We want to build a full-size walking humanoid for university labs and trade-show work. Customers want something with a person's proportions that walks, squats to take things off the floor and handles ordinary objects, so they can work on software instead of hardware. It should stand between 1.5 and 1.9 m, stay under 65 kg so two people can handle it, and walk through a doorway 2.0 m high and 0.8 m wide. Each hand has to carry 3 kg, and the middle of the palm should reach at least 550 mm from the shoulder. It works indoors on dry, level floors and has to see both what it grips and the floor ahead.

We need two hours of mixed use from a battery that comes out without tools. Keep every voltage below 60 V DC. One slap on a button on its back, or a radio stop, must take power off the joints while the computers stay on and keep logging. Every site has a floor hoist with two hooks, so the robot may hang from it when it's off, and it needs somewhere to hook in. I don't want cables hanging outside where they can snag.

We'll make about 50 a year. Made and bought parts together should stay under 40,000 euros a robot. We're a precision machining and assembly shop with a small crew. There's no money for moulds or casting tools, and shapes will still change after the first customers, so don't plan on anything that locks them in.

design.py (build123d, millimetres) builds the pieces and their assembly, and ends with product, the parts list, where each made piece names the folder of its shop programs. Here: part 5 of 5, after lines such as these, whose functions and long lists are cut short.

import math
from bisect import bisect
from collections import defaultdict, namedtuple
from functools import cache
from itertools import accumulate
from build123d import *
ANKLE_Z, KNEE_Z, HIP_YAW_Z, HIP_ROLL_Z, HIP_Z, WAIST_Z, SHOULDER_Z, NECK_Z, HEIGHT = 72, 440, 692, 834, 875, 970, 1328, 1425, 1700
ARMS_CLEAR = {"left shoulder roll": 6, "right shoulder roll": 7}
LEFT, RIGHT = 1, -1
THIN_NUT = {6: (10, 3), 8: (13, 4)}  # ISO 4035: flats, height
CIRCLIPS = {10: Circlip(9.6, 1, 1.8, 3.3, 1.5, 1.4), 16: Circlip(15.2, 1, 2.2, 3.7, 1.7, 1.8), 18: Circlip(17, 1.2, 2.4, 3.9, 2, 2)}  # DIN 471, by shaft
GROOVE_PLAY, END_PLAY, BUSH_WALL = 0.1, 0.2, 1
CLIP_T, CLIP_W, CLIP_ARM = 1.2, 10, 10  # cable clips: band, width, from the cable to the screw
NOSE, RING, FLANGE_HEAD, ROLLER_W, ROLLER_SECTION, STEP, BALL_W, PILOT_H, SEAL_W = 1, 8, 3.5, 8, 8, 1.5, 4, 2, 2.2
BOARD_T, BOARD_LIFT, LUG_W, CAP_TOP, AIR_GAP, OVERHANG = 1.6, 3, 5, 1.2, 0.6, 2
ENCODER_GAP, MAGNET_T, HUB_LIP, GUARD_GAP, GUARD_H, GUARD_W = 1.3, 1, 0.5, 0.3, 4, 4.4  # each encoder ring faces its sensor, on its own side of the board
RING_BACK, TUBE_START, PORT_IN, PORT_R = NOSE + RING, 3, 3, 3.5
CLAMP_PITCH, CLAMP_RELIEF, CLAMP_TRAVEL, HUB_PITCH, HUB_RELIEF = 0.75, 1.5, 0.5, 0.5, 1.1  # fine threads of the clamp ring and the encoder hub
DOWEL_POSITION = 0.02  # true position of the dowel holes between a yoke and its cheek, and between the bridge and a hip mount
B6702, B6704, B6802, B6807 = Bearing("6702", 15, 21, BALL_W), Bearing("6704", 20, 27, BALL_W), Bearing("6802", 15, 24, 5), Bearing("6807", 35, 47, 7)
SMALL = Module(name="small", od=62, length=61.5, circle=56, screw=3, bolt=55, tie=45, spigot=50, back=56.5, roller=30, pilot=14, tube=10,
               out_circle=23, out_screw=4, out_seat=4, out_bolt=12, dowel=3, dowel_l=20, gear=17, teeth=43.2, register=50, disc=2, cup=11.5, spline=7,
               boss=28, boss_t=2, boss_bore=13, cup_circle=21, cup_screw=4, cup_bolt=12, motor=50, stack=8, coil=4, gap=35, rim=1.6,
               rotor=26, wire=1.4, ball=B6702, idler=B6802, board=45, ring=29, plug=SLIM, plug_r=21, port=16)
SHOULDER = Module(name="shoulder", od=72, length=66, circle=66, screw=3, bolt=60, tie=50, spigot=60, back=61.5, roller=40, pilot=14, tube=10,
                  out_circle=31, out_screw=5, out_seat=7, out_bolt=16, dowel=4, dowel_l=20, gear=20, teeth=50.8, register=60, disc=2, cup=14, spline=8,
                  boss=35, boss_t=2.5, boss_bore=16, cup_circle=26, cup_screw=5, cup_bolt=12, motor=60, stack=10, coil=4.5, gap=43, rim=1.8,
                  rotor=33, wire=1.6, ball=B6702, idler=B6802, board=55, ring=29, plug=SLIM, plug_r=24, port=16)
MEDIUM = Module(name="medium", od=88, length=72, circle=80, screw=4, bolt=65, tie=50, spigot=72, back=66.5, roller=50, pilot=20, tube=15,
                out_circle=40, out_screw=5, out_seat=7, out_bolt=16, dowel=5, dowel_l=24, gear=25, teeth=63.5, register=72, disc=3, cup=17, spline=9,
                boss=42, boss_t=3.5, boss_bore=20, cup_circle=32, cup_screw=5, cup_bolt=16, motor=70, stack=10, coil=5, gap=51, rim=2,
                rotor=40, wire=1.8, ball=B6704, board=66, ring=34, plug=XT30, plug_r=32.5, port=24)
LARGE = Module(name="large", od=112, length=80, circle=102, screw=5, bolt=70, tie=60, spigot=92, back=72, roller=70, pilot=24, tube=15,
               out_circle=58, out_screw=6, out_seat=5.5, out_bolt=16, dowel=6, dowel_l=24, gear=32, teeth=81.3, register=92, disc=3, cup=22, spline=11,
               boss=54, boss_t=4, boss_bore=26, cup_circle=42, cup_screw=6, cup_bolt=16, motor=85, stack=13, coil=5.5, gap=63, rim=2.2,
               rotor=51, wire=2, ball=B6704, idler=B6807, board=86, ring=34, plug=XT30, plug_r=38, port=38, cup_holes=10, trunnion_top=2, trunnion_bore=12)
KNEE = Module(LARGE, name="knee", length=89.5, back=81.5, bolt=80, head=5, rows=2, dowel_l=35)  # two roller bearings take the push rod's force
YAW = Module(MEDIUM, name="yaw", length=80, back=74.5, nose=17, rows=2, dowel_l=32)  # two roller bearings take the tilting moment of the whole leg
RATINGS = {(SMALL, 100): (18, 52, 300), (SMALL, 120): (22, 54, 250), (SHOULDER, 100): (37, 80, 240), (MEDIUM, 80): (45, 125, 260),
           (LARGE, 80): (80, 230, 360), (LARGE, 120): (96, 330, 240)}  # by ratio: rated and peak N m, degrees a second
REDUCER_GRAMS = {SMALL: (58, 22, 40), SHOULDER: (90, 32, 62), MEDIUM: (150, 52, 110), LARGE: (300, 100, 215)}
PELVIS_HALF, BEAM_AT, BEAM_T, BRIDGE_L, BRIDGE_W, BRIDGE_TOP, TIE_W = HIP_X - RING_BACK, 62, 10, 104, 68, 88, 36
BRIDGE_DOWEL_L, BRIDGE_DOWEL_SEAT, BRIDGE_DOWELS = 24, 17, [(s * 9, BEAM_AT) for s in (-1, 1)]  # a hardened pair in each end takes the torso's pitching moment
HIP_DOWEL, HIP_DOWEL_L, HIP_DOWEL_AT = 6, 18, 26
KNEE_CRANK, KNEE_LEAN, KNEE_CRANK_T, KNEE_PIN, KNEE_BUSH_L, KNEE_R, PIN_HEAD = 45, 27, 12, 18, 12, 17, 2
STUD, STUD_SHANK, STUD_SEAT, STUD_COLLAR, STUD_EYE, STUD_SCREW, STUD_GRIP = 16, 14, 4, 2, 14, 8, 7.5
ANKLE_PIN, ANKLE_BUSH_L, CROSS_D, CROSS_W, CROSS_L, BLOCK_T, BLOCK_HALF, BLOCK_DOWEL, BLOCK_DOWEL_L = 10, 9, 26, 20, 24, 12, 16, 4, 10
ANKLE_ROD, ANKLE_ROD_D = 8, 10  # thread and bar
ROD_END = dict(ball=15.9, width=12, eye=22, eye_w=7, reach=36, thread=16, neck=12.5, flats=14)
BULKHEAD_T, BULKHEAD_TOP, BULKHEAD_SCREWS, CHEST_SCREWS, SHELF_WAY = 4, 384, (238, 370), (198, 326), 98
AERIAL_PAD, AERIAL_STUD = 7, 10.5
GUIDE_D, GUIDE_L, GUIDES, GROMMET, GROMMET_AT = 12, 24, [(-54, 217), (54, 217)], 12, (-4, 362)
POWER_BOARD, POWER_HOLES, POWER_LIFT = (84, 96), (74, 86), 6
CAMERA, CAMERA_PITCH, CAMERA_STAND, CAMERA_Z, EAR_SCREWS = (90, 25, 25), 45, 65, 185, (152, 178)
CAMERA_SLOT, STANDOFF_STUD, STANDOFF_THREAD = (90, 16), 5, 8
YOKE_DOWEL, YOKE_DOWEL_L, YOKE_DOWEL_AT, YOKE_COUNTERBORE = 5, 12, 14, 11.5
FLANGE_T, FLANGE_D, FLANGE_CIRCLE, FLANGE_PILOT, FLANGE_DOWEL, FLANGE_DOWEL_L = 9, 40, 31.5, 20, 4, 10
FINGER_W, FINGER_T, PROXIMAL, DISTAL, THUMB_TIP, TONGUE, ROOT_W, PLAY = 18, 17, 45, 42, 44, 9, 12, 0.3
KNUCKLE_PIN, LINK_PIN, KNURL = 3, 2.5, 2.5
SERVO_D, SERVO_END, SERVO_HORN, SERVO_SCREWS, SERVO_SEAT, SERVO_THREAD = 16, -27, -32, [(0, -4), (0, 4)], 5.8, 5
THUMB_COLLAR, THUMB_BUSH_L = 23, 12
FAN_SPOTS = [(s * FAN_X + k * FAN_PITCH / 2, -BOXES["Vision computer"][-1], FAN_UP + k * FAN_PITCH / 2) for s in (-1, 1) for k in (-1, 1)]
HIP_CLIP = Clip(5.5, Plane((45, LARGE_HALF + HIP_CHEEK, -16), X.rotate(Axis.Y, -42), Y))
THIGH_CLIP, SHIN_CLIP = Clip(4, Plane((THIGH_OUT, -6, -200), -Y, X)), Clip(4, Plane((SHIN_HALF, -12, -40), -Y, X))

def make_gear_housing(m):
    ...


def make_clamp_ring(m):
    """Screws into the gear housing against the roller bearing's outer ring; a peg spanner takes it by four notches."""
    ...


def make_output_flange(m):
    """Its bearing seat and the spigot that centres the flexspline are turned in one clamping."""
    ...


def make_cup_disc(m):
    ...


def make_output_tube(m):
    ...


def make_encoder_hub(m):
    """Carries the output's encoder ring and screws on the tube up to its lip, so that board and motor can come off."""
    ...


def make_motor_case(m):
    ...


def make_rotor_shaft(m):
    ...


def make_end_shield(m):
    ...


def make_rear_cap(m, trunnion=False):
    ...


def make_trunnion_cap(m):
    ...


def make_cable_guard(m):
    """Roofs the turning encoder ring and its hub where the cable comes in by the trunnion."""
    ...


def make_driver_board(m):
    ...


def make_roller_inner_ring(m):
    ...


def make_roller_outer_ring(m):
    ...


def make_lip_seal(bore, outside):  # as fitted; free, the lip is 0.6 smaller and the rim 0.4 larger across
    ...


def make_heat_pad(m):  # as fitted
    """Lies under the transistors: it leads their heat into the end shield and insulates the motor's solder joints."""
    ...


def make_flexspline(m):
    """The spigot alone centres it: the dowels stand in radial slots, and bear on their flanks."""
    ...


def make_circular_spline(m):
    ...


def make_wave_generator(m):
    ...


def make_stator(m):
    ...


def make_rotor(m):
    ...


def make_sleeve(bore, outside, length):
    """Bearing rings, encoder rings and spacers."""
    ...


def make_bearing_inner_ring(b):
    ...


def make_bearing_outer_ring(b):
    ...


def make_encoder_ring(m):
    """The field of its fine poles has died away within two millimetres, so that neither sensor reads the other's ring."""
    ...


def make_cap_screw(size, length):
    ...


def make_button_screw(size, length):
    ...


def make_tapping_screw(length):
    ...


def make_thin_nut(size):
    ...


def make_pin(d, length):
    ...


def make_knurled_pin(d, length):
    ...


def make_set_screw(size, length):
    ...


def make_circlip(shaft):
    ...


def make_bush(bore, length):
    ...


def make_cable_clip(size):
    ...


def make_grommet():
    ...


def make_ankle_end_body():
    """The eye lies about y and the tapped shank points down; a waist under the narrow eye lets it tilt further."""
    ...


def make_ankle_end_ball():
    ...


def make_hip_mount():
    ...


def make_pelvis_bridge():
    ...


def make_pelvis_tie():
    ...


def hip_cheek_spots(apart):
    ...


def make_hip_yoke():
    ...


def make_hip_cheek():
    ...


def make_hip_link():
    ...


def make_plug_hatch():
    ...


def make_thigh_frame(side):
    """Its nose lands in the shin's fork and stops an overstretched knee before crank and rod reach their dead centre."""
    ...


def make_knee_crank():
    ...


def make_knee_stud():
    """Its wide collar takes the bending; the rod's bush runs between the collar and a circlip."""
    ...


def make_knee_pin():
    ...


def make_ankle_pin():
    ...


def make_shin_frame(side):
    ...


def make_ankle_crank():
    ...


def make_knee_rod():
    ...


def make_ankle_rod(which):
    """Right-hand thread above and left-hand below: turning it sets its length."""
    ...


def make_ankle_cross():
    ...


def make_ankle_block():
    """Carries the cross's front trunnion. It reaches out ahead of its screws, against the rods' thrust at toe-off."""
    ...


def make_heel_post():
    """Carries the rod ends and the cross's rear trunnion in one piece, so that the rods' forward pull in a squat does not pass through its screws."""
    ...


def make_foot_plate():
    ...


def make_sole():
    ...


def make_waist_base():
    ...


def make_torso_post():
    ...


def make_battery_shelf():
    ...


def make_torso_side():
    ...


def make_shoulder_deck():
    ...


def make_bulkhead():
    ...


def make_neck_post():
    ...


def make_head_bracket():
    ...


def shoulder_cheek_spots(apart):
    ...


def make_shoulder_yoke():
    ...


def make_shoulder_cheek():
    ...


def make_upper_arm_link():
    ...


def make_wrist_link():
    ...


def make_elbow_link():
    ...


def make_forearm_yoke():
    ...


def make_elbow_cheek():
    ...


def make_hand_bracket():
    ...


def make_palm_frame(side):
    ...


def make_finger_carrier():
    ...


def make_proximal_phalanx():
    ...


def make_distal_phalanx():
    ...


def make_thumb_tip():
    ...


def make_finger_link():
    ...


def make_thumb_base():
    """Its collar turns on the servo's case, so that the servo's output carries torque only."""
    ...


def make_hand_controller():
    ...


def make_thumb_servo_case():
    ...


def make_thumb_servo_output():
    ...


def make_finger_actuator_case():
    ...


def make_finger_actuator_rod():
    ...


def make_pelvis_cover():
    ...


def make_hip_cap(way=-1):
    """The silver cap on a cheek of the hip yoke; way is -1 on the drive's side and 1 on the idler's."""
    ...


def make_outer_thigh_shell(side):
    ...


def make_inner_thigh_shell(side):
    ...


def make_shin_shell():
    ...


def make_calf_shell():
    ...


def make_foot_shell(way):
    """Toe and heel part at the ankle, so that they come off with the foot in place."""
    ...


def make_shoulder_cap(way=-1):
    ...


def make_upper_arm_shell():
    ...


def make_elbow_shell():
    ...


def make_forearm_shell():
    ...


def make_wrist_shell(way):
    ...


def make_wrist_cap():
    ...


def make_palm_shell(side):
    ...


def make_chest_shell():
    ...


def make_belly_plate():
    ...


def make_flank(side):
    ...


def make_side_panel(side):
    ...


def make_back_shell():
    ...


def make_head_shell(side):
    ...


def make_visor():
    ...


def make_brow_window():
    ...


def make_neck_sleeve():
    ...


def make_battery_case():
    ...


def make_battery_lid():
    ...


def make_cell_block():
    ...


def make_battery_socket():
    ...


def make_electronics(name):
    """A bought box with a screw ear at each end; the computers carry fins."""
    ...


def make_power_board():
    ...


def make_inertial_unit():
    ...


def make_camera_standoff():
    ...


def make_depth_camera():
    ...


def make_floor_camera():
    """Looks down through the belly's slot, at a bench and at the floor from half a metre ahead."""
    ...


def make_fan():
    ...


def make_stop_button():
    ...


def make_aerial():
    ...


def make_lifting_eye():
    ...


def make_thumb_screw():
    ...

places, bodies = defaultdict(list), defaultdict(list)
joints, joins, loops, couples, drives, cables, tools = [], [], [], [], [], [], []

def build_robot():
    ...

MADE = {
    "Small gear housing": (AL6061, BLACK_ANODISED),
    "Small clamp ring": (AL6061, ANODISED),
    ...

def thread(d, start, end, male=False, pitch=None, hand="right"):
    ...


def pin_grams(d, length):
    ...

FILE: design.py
def tolerances():
    """A fork's cheek stands on two dowels, and so does a hip mount on the bridge. In each piece their holes are reamed in one set-up with the face that seats, to a close position."""
    forks = {"Hip": (hip_cheek_spots, HIP_DOWEL_AT), "Shoulder": (shoulder_cheek_spots, YOKE_DOWEL_AT)}
    cheeks = {f"{fork} {piece}": {"datums": [list(spots(0)[0])], "features": [{"at": [x, y + inward, z], "position": DOWEL_POSITION} for x, y, z in spots(apart)]}
              for fork, (spots, apart) in forks.items() for piece, inward in (("yoke", -2), ("cheek", 2))}
    ends = {"Pelvis bridge": (PELVIS_HALF, (PELVIS_HALF - 2, 2 - PELVIS_HALF)), "Hip mount": (-RING_BACK, (2 - RING_BACK,))}
    return cheeks | {piece: {"datums": [[face, 0, BEAM_AT]], "features": [{"at": [x, y, z], "position": DOWEL_POSITION} for x in stations for y, z in BRIDGE_DOWELS]}
                     for piece, (face, stations) in ends.items()}


def piece_list():
    pieces = {name: {"folder": name.lower().replace(" ", "_"), "material": material, "finish": finish} for name, (material, finish) in MADE.items()}

    def buy(sold_as, material, finish, grams, *threads):
        for name, mass in grams.items():
            pieces[name] = {"bought": sold_as, "material": material, "finish": finish, "grams": mass}
        if threads:
            pieces[next(iter(grams))]["threads"] = list(threads)

    for start, standard in (("Cap screw", "ISO4762"), ("Button screw", "ISO7380"), ("Set screw", "ISO4026"), ("Tapping screw", "TAPPING"),
                            ("Thin nut", "ISO4035"), ("Pin", "ISO2338"), ("Bearing", "BEARING")):
        pieces |= {name: {"bought": f"{standard} {name[len(start):].split()[0]}"} for name in places if name.startswith(start)}
    for m in (SMALL, SHOULDER, MEDIUM, LARGE, KNEE, YAW):
        size, top = m.core.name.capitalize(), (0, 0, m.spline_start - CLAMP_TRAVEL)
        pieces[f"{m.name.capitalize()} gear housing"]["threads"] = [thread(m.clamp, (0, 0, m.roller_end - CLAMP_TRAVEL + CLAMP_RELIEF), top, pitch=CLAMP_PITCH)]
        buy(f"hardened dowel pin {m.dowel} m6 x {m.dowel_l}, steel, ISO 8734", "hardened steel, 60 HRC", "ground steel", {f"Dowel {m.dowel}x{m.dowel_l}": pin_grams(m.dowel, m.dowel_l)})
        if m is m.core:
            pieces[f"{size} clamp ring"]["threads"] = [thread(m.clamp, (0, 0, m.roller_end), top, True, CLAMP_PITCH)]
            pieces[f"{size} output tube"]["threads"] = [thread(m.tube, (0, 0, m.board_z), (0, 0, m.tube_end), True, HUB_PITCH)]
    for b, bearing in ((B6702, (1.3, 2.1)), (B6704, (2.2, 3.6)), (B6807, (11, 17))):
        buy(f"sealed ball bearing {b.name}, {b.bore} x {b.od} x {b.width}", "bearing steel", "ground steel", {f"Bearing {b.name} {part} ring": grams for part, grams in zip(("inner", "outer"), bearing)})
    for m, ring in ((SMALL, 2.8), (MEDIUM, 3.4)):
        pieces[f"Encoder hub {m.tube}"]["threads"] = [thread(m.tube, (0, 0, 0), (0, 0, m.tube_end - m.board_z - HUB_RELIEF), pitch=HUB_PITCH)]
        buy(f"nonius encoder disc {m.ring} x {m.journal} x {MAGNET_T}, two tracks of 32 and 31 pole pairs on its face", "ferrite rubber on steel", "black", {f"Encoder ring {m.journal}": ring})
        buy(f"lip seal {m.tube} x {m.inner_seal} x {SEAL_W}", "rubber NBR", "black rubber", {f"Tube seal {m.tube}": 0.1})
    for shaft, grams in ((ANKLE_PIN, 0.4), (STUD, 0.8), (KNEE_PIN, 1.1)):
        c = CIRCLIPS[shaft]
        buy(f"shaft circlip DIN 471 {shaft} x {c.thick}, groove {c.groove} x {c.thick + GROOVE_PLAY:g}", "spring steel", "blackened spring steel", {f"Circlip {shaft}": grams})
        pieces[f"Circlip {shaft}"]["flexible"] = True
    # The reducers, the lip seals, the heat pads, the large motor's winding and the roller bearings under 50 bore are made to the maker's drawing by their suppliers.
    for m, motor, stator, rotor, rollers, heat_pad in ((SMALL, "0.25 N m, 0.7 peak, 3.4 A, 5000 rpm", 86, 32, 23, 1.6), (SHOULDER, "0.5 N m, 1.4 peak, 5.5 A, 4000 rpm", 140, 54, 31, 3.2),
                                             (MEDIUM, "0.75 N m, 2.1 peak, 7.2 A, 3500 rpm", 193, 72, 40, 4.5), (LARGE, "1.4 N m, 3.9 peak, parallel winding 18 A, 4800 rpm", 330, 125, 52, 5.7)):
        size = m.name.capitalize()
        buy(f"frameless torque motor {m.motor} x {m.stack}, bore {m.rotor}, 48 V, {motor}", "laminated steel and copper", "copper", {f"{size} stator": stator, f"{size} rotor": rotor})
        pieces[f"{size} rotor"] |= {"material": "steel ring with neodymium magnets", "finish": "nickel"}
        buy(f"slim crossed roller bearing {m.roller} x {m.roller_od} x {ROLLER_W}, width ground to 0/-0.02", "bearing steel", "ground steel", {f"{size} roller inner ring": rollers, f"{size} roller outer ring": rollers})
        buy(f"lip seal {m.flange} x {m.seal} x {SEAL_W}", "rubber NBR", "black rubber", {f"{size} lip seal": round(m.flange / 50, 1)})
        buy(f"self-adhesive thermal gap pad {BOARD_LIFT + 0.5} thick, insulating, die-cut for a {m.board} board", "silicone", "grey rubber", {f"{size} heat pad": heat_pad})
    for m, ratio in RATINGS:
        buy(f"strain wave reducer, short cup hollow component set {m.gear}, {ratio} to 1", "alloy steel", "bright steel",
            {f"{part} {m.gear}x{ratio}": grams for part, grams in zip(("Circular spline", "Flexspline", "Wave generator"), REDUCER_GRAMS[m])})
    for hand, tag in (("right", ""), ("left", " left")):
        size, reach = ANKLE_ROD, ROD_END["reach"]
        buy(f"female rod end M{size}, {hand}-hand, bore {size}, narrow eye for 22 degrees of tilt, 8 kN", "steel", "zinc steel", {f"Rod end M{size}{tag}": 29, f"Rod end ball M{size}{tag}": 10},
            thread(size, (0, 0, -reach), (0, 0, ROD_END["thread"] - reach), hand=hand))
    buy(f"thin hexagon nut M{size}, left-hand", "steel", "zinc steel", {f"Thin nut M{size} left": 3}, thread(size, (0, 0, 0), (0, 0, THIN_NUT[size][1]), hand="left"))
    for name, d, length, grams in (("Knee", KNEE_PIN, KNEE_BUSH_L, 7), ("Rod", STUD, KNEE_BUSH_L, 6.3), ("Ankle", ANKLE_PIN, ANKLE_BUSH_L, 3.4), ("Thumb", SERVO_D, THUMB_BUSH_L, 6.3)):
        buy(f"flanged composite bush {d} x {d + 2 * BUSH_WALL} x {length}, flange {d + 8}", "mild steel strip with sintered bronze and PTFE lining", "tin-plated steel", {f"{name} bush": grams})
    for d, length in ((LINK_PIN, TONGUE - 1), (LINK_PIN, ROOT_W), (LINK_PIN, FINGER_W), (KNUCKLE_PIN, FINGER_W)):
        buy(f"hinge pin {d} x {length}, knurled at one end", "hardened steel", "nickel", {f"Knurled pin {d}x{length}": pin_grams(d, length)})
    for size in {clip.size for clip in (HIP_CLIP, THIGH_CLIP)}:
        buy(f"nylon P-clip {size} mm, {CLIP_W} wide, M4, black", "PA6", "black plastic", {f"Cable clip {size}": 0.5})
    buy(f"slit rubber grommet for a {GROMMET} mm hole, {BULKHEAD_T} mm panel", "rubber EPDM", "black rubber", {"Grommet": 1})
    buy(f"round spacer 3.2 x 6 x {POWER_LIFT}", "aluminium", "aluminium", {"Board spacer": 0.3})
    buy(f"hexagon standoff M3 x {CAMERA_STAND}, male and female", "steel", "zinc steel", {"Camera standoff": 13},
        thread(3, (0, 0, 0), (0, 0, STANDOFF_THREAD)), thread(3, (0, 0, CAMERA_STAND), (0, 0, CAMERA_STAND + STANDOFF_STUD), True))
    buy("micro linear servo actuator with lead screw and driver, 12 V 1 A, 190 N, stroke 12", "aluminium and steel", "black", {"Finger actuator case": 20, "Finger actuator rod": 3})
    buy("micro gear servo 16 x 23 with driver and output flange, 12 V 0.6 A, 0.6 N m", "aluminium and steel", "white paint", {"Thumb servo case": 13, "Thumb servo output": 4})
    for name, face, way in (("Thumb servo case", -FLANGE_T, -1), ("Thumb servo output", SERVO_HORN, 1)):
        pieces[name]["threads"] = [thread(3, (x, y, face), (x, y, face + way * SERVO_THREAD)) for x, y in SERVO_SCREWS]
    buy("six-channel hand controller with CAN and converter, 36-72 V to 12 V 6 A", "ABS", "black plastic", {"Hand controller": 18})
    buy("lithium-ion battery block 13S4P, 54.6 V 10 Ah, in a foam wrap, with protection board, fuse, thermistor, precharge, on-off key and keyed two-pole plug", "cells in holders", "blue plastic", {"Cell block": 3100})
    buy("keyed blind-mate battery socket with floating contacts, 60 V 90 A", "PA6", "yellow plastic", {"Battery socket": 16})
    buy("graphics computer module with heat sink, 12 V 40 W", "aluminium", "black anodised", {"Vision computer": 560}, *(thread(3, (x, y, z), (x, y + 8, z)) for x, y, z in FAN_SPOTS))
    buy("four-core computer with heat sink and four CAN FD ports, 12 V 15 W", "aluminium", "black anodised", {"Motion computer": 190})
    buy("DC converter 36-72 V to 12 V, 240 W", "aluminium", "aluminium", {"Converter": 110})
    buy("radio stop and remote receiver, 12 V 1 W", "ABS", "black plastic", {"Radio": 22})
    buy("stub aerial 2.4 GHz on a hollow M6 stud", "ABS", "black plastic", {"Aerial": 8}, thread(6, (0, 0, -AERIAL_STUD), (0, 0, 0), True))
    buy("inertial measurement unit with CAN, 12 V 0.5 W", "aluminium", "black anodised", {"Inertial unit": 14})
    buy("stereo depth camera 90 x 25 x 25, 12 V 3.5 W, power and video on one MMCX socket", "aluminium", "dark grey paint", {"Depth camera": 72}, *(thread(3, (x, 0, 0), (x, -6, 0)) for x in (-CAMERA_PITCH / 2, CAMERA_PITCH / 2)))
    buy("time-of-flight depth camera 44 x 10 x 8 with cover glass, 70 x 50 degrees, USB 5 V 1.5 W", "aluminium", "black", {"Floor camera": 8})
    buy("cooling fan 50 x 50 x 10, 12 V 1.2 W", "PBT-GF30", "black plastic", {"Fan": 24})
    buy("latching mushroom stop button for a 16 mm hole, two NC contacts", "PA6", "red plastic", {"Stop button": 16}, thread(16, (0, 0, -10), (0, 0, 0), True, 1))
    buy("fixing ring M16 x 1", "PA6", "grey plastic", {"Stop button nut": 1.5}, thread(16, (0, 0, 0), (0, 0, 4), pitch=1))
    buy("lifting eye bolt M8 to DIN 580, 140 kg", "forged steel C15E", "zinc steel", {"Lifting eye": 47}, thread(8, (0, 0, -13), (0, 0, 0), True))
    buy("knurled thumb screw M4 x 12, low, head 16 x 3.5", "steel", "blackened steel", {"Thumb screw M4x12": 6.5}, thread(4, (0, 0, -12), (0, 0, 0), True))
    return pieces


def stride(ahead, behind):
    lift = {f"{ahead} hip pitch": -35, f"{ahead} knee": 80, f"{ahead} ankle pitch": -15, f"{ahead} ankle roll": 6, f"{ahead} elbow": -20, f"{behind} elbow": -20}
    land = {f"{ahead} hip pitch": -22, f"{ahead} knee": 4, f"{ahead} ankle pitch": 10, f"{behind} hip pitch": 14, f"{behind} knee": 12, f"{behind} ankle pitch": -22,
            f"{ahead} shoulder pitch": 22, f"{behind} shoulder pitch": -25, f"{ahead} elbow": -10, f"{behind} elbow": -40, "waist": 4 if ahead == "left" else -12}
    return [(lift, 0.6), (land, 0.6)]


def show():
    reach = {"waist": -25, "neck": -15, "right shoulder pitch": -45, "right shoulder roll": 12, "right elbow": -50, "right forearm roll": 40, "right wrist": 15, "right thumb swing": 60,
             "left shoulder roll": 75, "left arm yaw": 85, "left elbow": -100, "left hip roll": 12, "left hip yaw": 20, "left ankle roll": 10}
    pinch = {"right index knuckle": 55, "right thumb knuckle": 45, "right wrist": -15, "left elbow": -55, "neck": 25}
    poses = [*stride("left", "right"), *stride("right", "left"), (reach, 1.4), (reach | pinch, 1), ({}, 1.2)]
    rest = {joint: 0 for pose, _ in poses for joint in pose} | ARMS_CLEAR
    return [{"move": rest | pose, "seconds": seconds} for pose, seconds in poses]


def copies(name, piece):
    return [place * piece for place in places[name]]


if __name__ == "__main__":
    order = build_robot()
    assembly = Compound(children=[
        *copies("Small gear housing", make_gear_housing(SMALL)),  # Small gear housing
        *copies("Small clamp ring", make_clamp_ring(SMALL)),  # Small clamp ring
        *copies("Small output flange", make_output_flange(SMALL)),  # Small output flange
        *copies("Small cup disc", make_cup_disc(SMALL)),  # Small cup disc
        *copies("Small output tube", make_output_tube(SMALL)),  # Small output tube
        *copies("Small motor case", make_motor_case(SMALL)),  # Small motor case
        *copies("Small rotor shaft", make_rotor_shaft(SMALL)),  # Small rotor shaft
        *copies("Small end shield", make_end_shield(SMALL)),  # Small end shield
        *copies("Small rear cap", make_rear_cap(SMALL)),  # Small rear cap
        *copies("Small trunnion cap", make_trunnion_cap(SMALL)),  # Small trunnion cap
        *copies("Small driver board", make_driver_board(SMALL)),  # Small driver board
        *copies("Shoulder gear housing", make_gear_housing(SHOULDER)),  # Shoulder gear housing
        *copies("Shoulder clamp ring", make_clamp_ring(SHOULDER)),  # Shoulder clamp ring
        *copies("Shoulder output flange", make_output_flange(SHOULDER)),  # Shoulder output flange
        *copies("Shoulder cup disc", make_cup_disc(SHOULDER)),  # Shoulder cup disc
        *copies("Shoulder output tube", make_output_tube(SHOULDER)),  # Shoulder output tube
        *copies("Shoulder motor case", make_motor_case(SHOULDER)),  # Shoulder motor case
        *copies("Shoulder rotor shaft", make_rotor_shaft(SHOULDER)),  # Shoulder rotor shaft
        *copies("Shoulder end shield", make_end_shield(SHOULDER)),  # Shoulder end shield
        *copies("Shoulder trunnion cap", make_trunnion_cap(SHOULDER)),  # Shoulder trunnion cap
        *copies("Shoulder driver board", make_driver_board(SHOULDER)),  # Shoulder driver board
        *copies("Medium gear housing", make_gear_housing(MEDIUM)),  # Medium gear housing
        *copies("Medium clamp ring", make_clamp_ring(MEDIUM)),  # Medium clamp ring
        *copies("Medium output flange", make_output_flange(MEDIUM)),  # Medium output flange
        *copies("Medium cup disc", make_cup_disc(MEDIUM)),  # Medium cup disc
        *copies("Medium output tube", make_output_tube(MEDIUM)),  # Medium output tube
        *copies("Medium motor case", make_motor_case(MEDIUM)),  # Medium motor case
        *copies("Medium rotor shaft", make_rotor_shaft(MEDIUM)),  # Medium rotor shaft
        *copies("Medium end shield", make_end_shield(MEDIUM)),  # Medium end shield
        *copies("Medium rear cap", make_rear_cap(MEDIUM)),  # Medium rear cap
        *copies("Medium driver board", make_driver_board(MEDIUM)),  # Medium driver board
        *copies("Large gear housing", make_gear_housing(LARGE)),  # Large gear housing
        *copies("Large clamp ring", make_clamp_ring(LARGE)),  # Large clamp ring
        *copies("Large output flange", make_output_flange(LARGE)),  # Large output flange
        *copies("Large cup disc", make_cup_disc(LARGE)),  # Large cup disc
        *copies("Large output tube", make_output_tube(LARGE)),  # Large output tube
        *copies("Large motor case", make_motor_case(LARGE)),  # Large motor case
        *copies("Large rotor shaft", make_rotor_shaft(LARGE)),  # Large rotor shaft
        *copies("Large end shield", make_end_shield(LARGE)),  # Large end shield
        *copies("Large rear cap", make_rear_cap(LARGE)),  # Large rear cap
        *copies("Large trunnion cap", make_trunnion_cap(LARGE)),  # Large trunnion cap
        *copies("Large driver board", make_driver_board(LARGE)),  # Large driver board
        *copies("Knee gear housing", make_gear_housing(KNEE)),  # Knee gear housing
        *copies("Knee output flange", make_output_flange(KNEE)),  # Knee output flange
        *copies("Yaw gear housing", make_gear_housing(YAW)),  # Yaw gear housing
        *copies("Yaw output flange", make_output_flange(YAW)),  # Yaw output flange
        *copies("Encoder hub 10", make_encoder_hub(SMALL)),  # Encoder hub 10
        *copies("Encoder hub 15", make_encoder_hub(MEDIUM)),  # Encoder hub 15
        *copies("Small cable guard", make_cable_guard(SMALL)),  # Small cable guard
        *copies("Shoulder cable guard", make_cable_guard(SHOULDER)),  # Shoulder cable guard
        *copies("Large cable guard", make_cable_guard(LARGE)),  # Large cable guard
        *copies("Hip mount", make_hip_mount()),  # Hip mount
        *copies("Hip yoke", make_hip_yoke()),  # Hip yoke
        *copies("Hip cheek", make_hip_cheek()),  # Hip cheek
        *copies("Hip link", make_hip_link()),  # Hip link
        *copies("Plug hatch", make_plug_hatch()),  # Plug hatch
        *copies("Pelvis bridge", make_pelvis_bridge()),  # Pelvis bridge
        *copies("Pelvis tie", make_pelvis_tie()),  # Pelvis tie
        *copies("Knee crank", make_knee_crank()),  # Knee crank
        *copies("Foot plate", make_foot_plate()),  # Foot plate
        *copies("Shoulder yoke", make_shoulder_yoke()),  # Shoulder yoke
        *copies("Shoulder cheek", make_shoulder_cheek()),  # Shoulder cheek
        *copies("Upper arm link", make_upper_arm_link()),  # Upper arm link
        *copies("Elbow link", make_elbow_link()),  # Elbow link
        *copies("Forearm yoke", make_forearm_yoke()),  # Forearm yoke
        *copies("Elbow cheek", make_elbow_cheek()),  # Elbow cheek
        *copies("Wrist link", make_wrist_link()),  # Wrist link
        *copies("Hand bracket", make_hand_bracket()),  # Hand bracket
        *copies("Finger carrier", make_finger_carrier()),  # Finger carrier
        *copies("Heel post", make_heel_post()),  # Heel post

        *copies("Ankle block", make_ankle_block()),  # Ankle block
        *copies("Left thigh frame", make_thigh_frame(LEFT)),  # Left thigh frame
        *copies("Right thigh frame", make_thigh_frame(RIGHT)),  # Right thigh frame
        *copies("Left shin frame", make_shin_frame(LEFT)),  # Left shin frame
        *copies("Right shin frame", make_shin_frame(RIGHT)),  # Right shin frame
        *copies("Left palm frame", make_palm_frame(LEFT)),  # Left palm frame
        *copies("Right palm frame", make_palm_frame(RIGHT)),  # Right palm frame
        *copies("Ankle crank", make_ankle_crank()),  # Ankle crank
        *copies("Ankle cross", make_ankle_cross()),  # Ankle cross
        *copies("Knee rod", make_knee_rod()),  # Knee rod
        *copies("Knee stud", make_knee_stud()),  # Knee stud
        *copies("Knee pin", make_knee_pin()),  # Knee pin
        *copies("Ankle pin", make_ankle_pin()),  # Ankle pin
        *copies("Upper ankle rod", make_ankle_rod("upper")),  # Upper ankle rod
        *copies("Lower ankle rod", make_ankle_rod("lower")),  # Lower ankle rod
        *copies("Finger link", make_finger_link()),  # Finger link
        *copies("Sole", make_sole()),  # Sole
        *copies("Waist base", make_waist_base()),  # Waist base
        *copies("Neck post", make_neck_post()),  # Neck post
        *copies("Head bracket", make_head_bracket()),  # Head bracket
        *copies("Torso post", make_torso_post()),  # Torso post
        *copies("Battery shelf", make_battery_shelf()),  # Battery shelf
        *copies("Torso side", make_torso_side()),  # Torso side
        *copies("Shoulder deck", make_shoulder_deck()),  # Shoulder deck
        *copies("Bulkhead", make_bulkhead()),  # Bulkhead
        *copies("Power board", make_power_board()),  # Power board
        *copies("Pelvis cover", make_pelvis_cover()),  # Pelvis cover
        *copies("Shin shell", make_shin_shell()),  # Shin shell
        *copies("Calf shell", make_calf_shell()),  # Calf shell
        *copies("Upper arm shell", make_upper_arm_shell()),  # Upper arm shell
        *copies("Elbow shell", make_elbow_shell()),  # Elbow shell
        *copies("Forearm shell", make_forearm_shell()),  # Forearm shell
        *copies("Wrist cap", make_wrist_cap()),  # Wrist cap
        *copies("Chest shell", make_chest_shell()),  # Chest shell
        *copies("Belly plate", make_belly_plate()),  # Belly plate
        *copies("Back shell", make_back_shell()),  # Back shell
        *copies("Hip drive cap", make_hip_cap()),  # Hip drive cap
        *copies("Hip idler cap", make_hip_cap(1)),  # Hip idler cap
        *copies("Shoulder drive cap", make_shoulder_cap()),  # Shoulder drive cap
        *copies("Shoulder idler cap", make_shoulder_cap(1)),  # Shoulder idler cap
        *copies("Toe shell", make_foot_shell(-1)),  # Toe shell
        *copies("Heel shell", make_foot_shell(1)),  # Heel shell
        *copies("Front wrist shell", make_wrist_shell(-1)),  # Front wrist shell
        *copies("Rear wrist shell", make_wrist_shell(1)),  # Rear wrist shell
        *copies("Left outer thigh shell", make_outer_thigh_shell(LEFT)),  # Left outer thigh shell
        *copies("Right outer thigh shell", make_outer_thigh_shell(RIGHT)),  # Right outer thigh shell
        *copies("Left inner thigh shell", make_inner_thigh_shell(LEFT)),  # Left inner thigh shell
        *copies("Right inner thigh shell", make_inner_thigh_shell(RIGHT)),  # Right inner thigh shell
        *copies("Left side panel", make_side_panel(LEFT)),  # Left side panel
        *copies("Right side panel", make_side_panel(RIGHT)),  # Right side panel
        *copies("Left head shell", make_head_shell(LEFT)),  # Left head shell
        *copies("Right head shell", make_head_shell(RIGHT)),  # Right head shell
        *copies("Left flank", make_flank(LEFT)),  # Left flank
        *copies("Right flank", make_flank(RIGHT)),  # Right flank
        *copies("Left palm shell", make_palm_shell(LEFT)),  # Left palm shell
        *copies("Right palm shell", make_palm_shell(RIGHT)),  # Right palm shell
        *copies("Neck sleeve", make_neck_sleeve()),  # Neck sleeve
        *copies("Battery case", make_battery_case()),  # Battery case
        *copies("Battery lid", make_battery_lid()),  # Battery lid
        *copies("Proximal phalanx", make_proximal_phalanx()),  # Proximal phalanx
        *copies("Distal phalanx", make_distal_phalanx()),  # Distal phalanx
        *copies("Thumb tip", make_thumb_tip()),  # Thumb tip
        *copies("Thumb base", make_thumb_base()),  # Thumb base
        *copies("Visor", make_visor()),  # Visor
        *copies("Brow window", make_brow_window()),  # Brow window
        *copies("Small roller inner ring", make_roller_inner_ring(SMALL)),  # Small roller inner ring
        *copies("Small roller outer ring", make_roller_outer_ring(SMALL)),  # Small roller outer ring
        *copies("Small lip seal", make_lip_seal(SMALL.flange, SMALL.seal)),  # Small lip seal
        *copies("Small heat pad", make_heat_pad(SMALL)),  # Small heat pad
        *copies("Small stator", make_stator(SMALL)),  # Small stator
        *copies("Small rotor", make_rotor(SMALL)),  # Small rotor
        *copies("Shoulder roller inner ring", make_roller_inner_ring(SHOULDER)),  # Shoulder roller inner ring
        *copies("Shoulder roller outer ring", make_roller_outer_ring(SHOULDER)),  # Shoulder roller outer ring
        *copies("Shoulder lip seal", make_lip_seal(SHOULDER.flange, SHOULDER.seal)),  # Shoulder lip seal
        *copies("Shoulder heat pad", make_heat_pad(SHOULDER)),  # Shoulder heat pad
        *copies("Shoulder stator", make_stator(SHOULDER)),  # Shoulder stator
        *copies("Shoulder rotor", make_rotor(SHOULDER)),  # Shoulder rotor
        *copies("Medium roller inner ring", make_roller_inner_ring(MEDIUM)),  # Medium roller inner ring
        *copies("Medium roller outer ring", make_roller_outer_ring(MEDIUM)),  # Medium roller outer ring
        *copies("Medium lip seal", make_lip_seal(MEDIUM.flange, MEDIUM.seal)),  # Medium lip seal
        *copies("Medium heat pad", make_heat_pad(MEDIUM)),  # Medium heat pad
        *copies("Medium stator", make_stator(MEDIUM)),  # Medium stator
        *copies("Medium rotor", make_rotor(MEDIUM)),  # Medium rotor
        *copies("Large roller inner ring", make_roller_inner_ring(LARGE)),  # Large roller inner ring
        *copies("Large roller outer ring", make_roller_outer_ring(LARGE)),  # Large roller outer ring
        *copies("Large lip seal", make_lip_seal(LARGE.flange, LARGE.seal)),  # Large lip seal
        *copies("Large heat pad", make_heat_pad(LARGE)),  # Large heat pad
        *copies("Large stator", make_stator(LARGE)),  # Large stator
        *copies("Large rotor", make_rotor(LARGE)),  # Large rotor
        *copies("Flexspline 17x100", make_flexspline(SMALL)),  # Flexspline 17x100
        *copies("Circular spline 17x100", make_circular_spline(SMALL)),  # Circular spline 17x100
        *copies("Wave generator 17x100", make_wave_generator(SMALL)),  # Wave generator 17x100
        *copies("Flexspline 17x120", make_flexspline(SMALL)),  # Flexspline 17x120
        *copies("Circular spline 17x120", make_circular_spline(SMALL)),  # Circular spline 17x120
        *copies("Wave generator 17x120", make_wave_generator(SMALL)),  # Wave generator 17x120
        *copies("Flexspline 20x100", make_flexspline(SHOULDER)),  # Flexspline 20x100
        *copies("Circular spline 20x100", make_circular_spline(SHOULDER)),  # Circular spline 20x100
        *copies("Wave generator 20x100", make_wave_generator(SHOULDER)),  # Wave generator 20x100
        *copies("Flexspline 25x80", make_flexspline(MEDIUM)),  # Flexspline 25x80
        *copies("Circular spline 25x80", make_circular_spline(MEDIUM)),  # Circular spline 25x80
        *copies("Wave generator 25x80", make_wave_generator(MEDIUM)),  # Wave generator 25x80
        *copies("Flexspline 32x80", make_flexspline(LARGE)),  # Flexspline 32x80
        *copies("Circular spline 32x80", make_circular_spline(LARGE)),  # Circular spline 32x80
        *copies("Wave generator 32x80", make_wave_generator(LARGE)),  # Wave generator 32x80
        *copies("Flexspline 32x120", make_flexspline(LARGE)),  # Flexspline 32x120
        *copies("Circular spline 32x120", make_circular_spline(LARGE)),  # Circular spline 32x120
        *copies("Wave generator 32x120", make_wave_generator(LARGE)),  # Wave generator 32x120
        *copies("Bearing 6802 inner ring", make_bearing_inner_ring(B6802)),  # Bearing 6802 inner ring
        *copies("Bearing 6802 outer ring", make_bearing_outer_ring(B6802)),  # Bearing 6802 outer ring
        *copies("Bearing 6702 inner ring", make_bearing_inner_ring(B6702)),  # Bearing 6702 inner ring
        *copies("Bearing 6702 outer ring", make_bearing_outer_ring(B6702)),  # Bearing 6702 outer ring
        *copies("Bearing 6704 inner ring", make_bearing_inner_ring(B6704)),  # Bearing 6704 inner ring
        *copies("Bearing 6704 outer ring", make_bearing_outer_ring(B6704)),  # Bearing 6704 outer ring
        *copies("Bearing 6807 inner ring", make_bearing_inner_ring(B6807)),  # Bearing 6807 inner ring
        *copies("Bearing 6807 outer ring", make_bearing_outer_ring(B6807)),  # Bearing 6807 outer ring
        *copies("Tube seal 10", make_lip_seal(SMALL.tube, SMALL.inner_seal)),  # Tube seal 10
        *copies("Tube seal 15", make_lip_seal(MEDIUM.tube, MEDIUM.inner_seal)),  # Tube seal 15
        *copies("Encoder ring 15", make_encoder_ring(SMALL)),  # Encoder ring 15
        *copies("Encoder ring 20", make_encoder_ring(MEDIUM)),  # Encoder ring 20
        *copies("Rod end M8", make_ankle_end_body()),  # Rod end M8
        *copies("Rod end ball M8", make_ankle_end_ball()),  # Rod end ball M8
        *copies("Thin nut M8", make_thin_nut(ANKLE_ROD)),  # Thin nut M8
        *copies("Rod end M8 left", make_ankle_end_body()),  # Rod end M8 left
        *copies("Rod end ball M8 left", make_ankle_end_ball()),  # Rod end ball M8 left
        *copies("Thin nut M8 left", make_thin_nut(ANKLE_ROD)),  # Thin nut M8 left
        *copies("Thin nut M6", make_thin_nut(6)),  # Thin nut M6
        *copies("Circlip 10", make_circlip(ANKLE_PIN)),  # Circlip 10
        *copies("Circlip 16", make_circlip(STUD)),  # Circlip 16
        *copies("Circlip 18", make_circlip(KNEE_PIN)),  # Circlip 18
        *copies("Grommet", make_grommet()),  # Grommet
        *copies("Cable clip 4", make_cable_clip(4)),  # Cable clip 4
        *copies("Cable clip 5.5", make_cable_clip(5.5)),  # Cable clip 5.5
        *copies("Knee bush", make_bush(KNEE_PIN, KNEE_BUSH_L)),  # Knee bush
        *copies("Rod bush", make_bush(STUD, KNEE_BUSH_L)),  # Rod bush
        *copies("Thumb bush", make_bush(SERVO_D, THUMB_BUSH_L)),  # Thumb bush
        *copies("Ankle bush", make_bush(ANKLE_PIN, ANKLE_BUSH_L)),  # Ankle bush
        *copies("Camera standoff", make_camera_standoff()),  # Camera standoff
        *copies("Board spacer", make_sleeve(3.2, 6, POWER_LIFT)),  # Board spacer
        *copies("Stop button nut", make_sleeve(16, 20, 4)),  # Stop button nut
        *copies("Finger actuator case", make_finger_actuator_case()),  # Finger actuator case
        *copies("Finger actuator rod", make_finger_actuator_rod()),  # Finger actuator rod
        *copies("Thumb servo case", make_thumb_servo_case()),  # Thumb servo case
        *copies("Thumb servo output", make_thumb_servo_output()),  # Thumb servo output
        *copies("Cell block", make_cell_block()),  # Cell block
        *copies("Battery socket", make_battery_socket()),  # Battery socket
        *copies("Inertial unit", make_inertial_unit()),  # Inertial unit
        *copies("Depth camera", make_depth_camera()),  # Depth camera
        *copies("Floor camera", make_floor_camera()),  # Floor camera
        *copies("Fan", make_fan()),  # Fan
        *copies("Stop button", make_stop_button()),  # Stop button
        *copies("Aerial", make_aerial()),  # Aerial
        *copies("Lifting eye", make_lifting_eye()),  # Lifting eye
        *copies("Vision computer", make_electronics("Vision computer")),  # Vision computer
        *copies("Motion computer", make_electronics("Motion computer")),  # Motion computer
        *copies("Converter", make_electronics("Converter")),  # Converter
        *copies("Radio", make_electronics("Radio")),  # Radio
        *copies("Thumb screw M4x12", make_thumb_screw()),  # Thumb screw M4x12
        *copies("Tapping screw 2.9x9.5", make_tapping_screw(9.5)),  # Tapping screw 2.9x9.5
        *copies("Tapping screw 2.9x16", make_tapping_screw(16)),  # Tapping screw 2.9x16
        *copies("Hand controller", make_hand_controller()),  # Hand controller
        *copies("Button screw M3x6", make_button_screw(3, 6)),  # Button screw M3x6
        *copies("Button screw M3x8", make_button_screw(3, 8)),  # Button screw M3x8
        *copies("Button screw M4x8", make_button_screw(4, 8)),  # Button screw M4x8
        *copies("Button screw M8x22", make_button_screw(8, 22)),  # Button screw M8x22
        *copies("Cap screw M2x6", make_cap_screw(2, 6)),  # Cap screw M2x6
        *copies("Cap screw M2x10", make_cap_screw(2, 10)),  # Cap screw M2x10
        *copies("Cap screw M3x10", make_cap_screw(3, 10)),  # Cap screw M3x10
        *copies("Cap screw M3x12", make_cap_screw(3, 12)),  # Cap screw M3x12
        *copies("Cap screw M3x16", make_cap_screw(3, 16)),  # Cap screw M3x16
        *copies("Cap screw M3x45", make_cap_screw(3, 45)),  # Cap screw M3x45
        *copies("Cap screw M3x50", make_cap_screw(3, 50)),  # Cap screw M3x50
        *copies("Cap screw M3x55", make_cap_screw(3, 55)),  # Cap screw M3x55
        *copies("Cap screw M3x60", make_cap_screw(3, 60)),  # Cap screw M3x60
        *copies("Cap screw M4x12", make_cap_screw(4, 12)),  # Cap screw M4x12
        *copies("Cap screw M4x20", make_cap_screw(4, 20)),  # Cap screw M4x20
        *copies("Cap screw M4x50", make_cap_screw(4, 50)),  # Cap screw M4x50
        *copies("Cap screw M4x60", make_cap_screw(4, 60)),  # Cap screw M4x60
        *copies("Cap screw M4x65", make_cap_screw(4, 65)),  # Cap screw M4x65
        *copies("Cap screw M5x12", make_cap_screw(5, 12)),  # Cap screw M5x12
        *copies("Cap screw M5x16", make_cap_screw(5, 16)),  # Cap screw M5x16
        *copies("Cap screw M5x60", make_cap_screw(5, 60)),  # Cap screw M5x60
        *copies("Cap screw M5x70", make_cap_screw(5, 70)),  # Cap screw M5x70
        *copies("Cap screw M5x80", make_cap_screw(5, 80)),  # Cap screw M5x80
        *copies("Cap screw M6x16", make_cap_screw(6, 16)),  # Cap screw M6x16
        *copies("Knurled pin 2.5x8", make_knurled_pin(2.5, 8)),  # Knurled pin 2.5x8
        *copies("Knurled pin 2.5x12", make_knurled_pin(2.5, 12)),  # Knurled pin 2.5x12
        *copies("Knurled pin 2.5x18", make_knurled_pin(2.5, 18)),  # Knurled pin 2.5x18
        *copies("Knurled pin 3x18", make_knurled_pin(3, 18)),  # Knurled pin 3x18
        *copies("Dowel 3x20", make_pin(3, 20)),  # Dowel 3x20
        *copies("Dowel 4x20", make_pin(4, 20)),  # Dowel 4x20
        *copies("Dowel 5x24", make_pin(5, 24)),  # Dowel 5x24
        *copies("Dowel 5x32", make_pin(5, 32)),  # Dowel 5x32
        *copies("Dowel 6x24", make_pin(6, 24)),  # Dowel 6x24
        *copies("Dowel 6x35", make_pin(6, 35)),  # Dowel 6x35
        *copies("Pin 3x8", make_pin(3, 8)),  # Pin 3x8
        *copies("Pin 4x10", make_pin(4, 10)),  # Pin 4x10
        *copies("Pin 5x12", make_pin(5, 12)),  # Pin 5x12
        *copies("Pin 6x18", make_pin(6, 18)),  # Pin 6x18
        *copies("Set screw M4x6", make_set_screw(4, 6)),  # Set screw M4x6
    ])

    product = {
        "name": "Full-size electric humanoid robot",
        "yearly": 50,
        "pieces": piece_list(),
        "bodies": dict(bodies),
        "joins": joins,
        "joints": joints,
        "loops": loops,
        "couples": couples,
        "drives": drives,
        "tools": tools,
        "balances": True,  # without power it hangs by its two eyes or lies down
        # Rails. 54.6 V, 60 A peak: battery, socket, two 6 mm2 silicone leads, two 30 A fuses on the power board.
        # Drive rail, 54.6 V: behind the power board's main transistors; the stop button and the radio stop lie in series in their gate circuit and cut it.
        # Logic rail, 54.6 V 5 A, unswitched: to the converter. 12 V 20 A: converter to vision computer, and on to motion computer, two fans and inertial unit; converter to radio.
        # Vision computer to depth camera, 12 V 0.3 A, by a coaxial lead through the neck; to floor camera, 5 V 0.3 A, by USB.
        # 12 V 6 A: each hand controller to its five actuators and its servo, a lead each.
        # Each motor's three leads are soldered to its module's driver board (10, 16, 20 or 51 A peak in a phase), which reads both encoder rings. There are no brakes.
        # One cable of two power cores and a CAN pair goes from plug to plug, through the hollow shafts. Each branch has its own fuse, and its drivers share its peak of a second:
        #   leg, 1.5 mm2, 20 A fuse, 2 A in a walk and 30 A peak: hip pitch, hip roll, hip yaw, knee
        #   ankle, 0.75 mm2, 10 A fuse on the knee's board, 15 A peak: lower drive, upper drive
        #   arm, 0.75 mm2, 10 A fuse, 15 A peak: shoulder pitch, shoulder roll, arm yaw, elbow, forearm roll, wrist, hand controller
        #   waist and neck, 0.75 mm2, 10 A fuse, 15 A peak: a cable each
        # The CAN pairs meet on the power board and go on to the motion computer; the last driver of a bus has its jumper closed.
        # The pack is switched by its own key, and is taken out to be charged.
        "cables": cables,
        "order": order,  # each cable is threaded and plugged in as its joint is built, before clips and covers
        "tolerances": tolerances(),
        "show": show(),
        "spec": {"grams": 55000, "size": [None, None, HEIGHT], "volts": 54.6, "watts": 240, "run_hours": 2},
    }
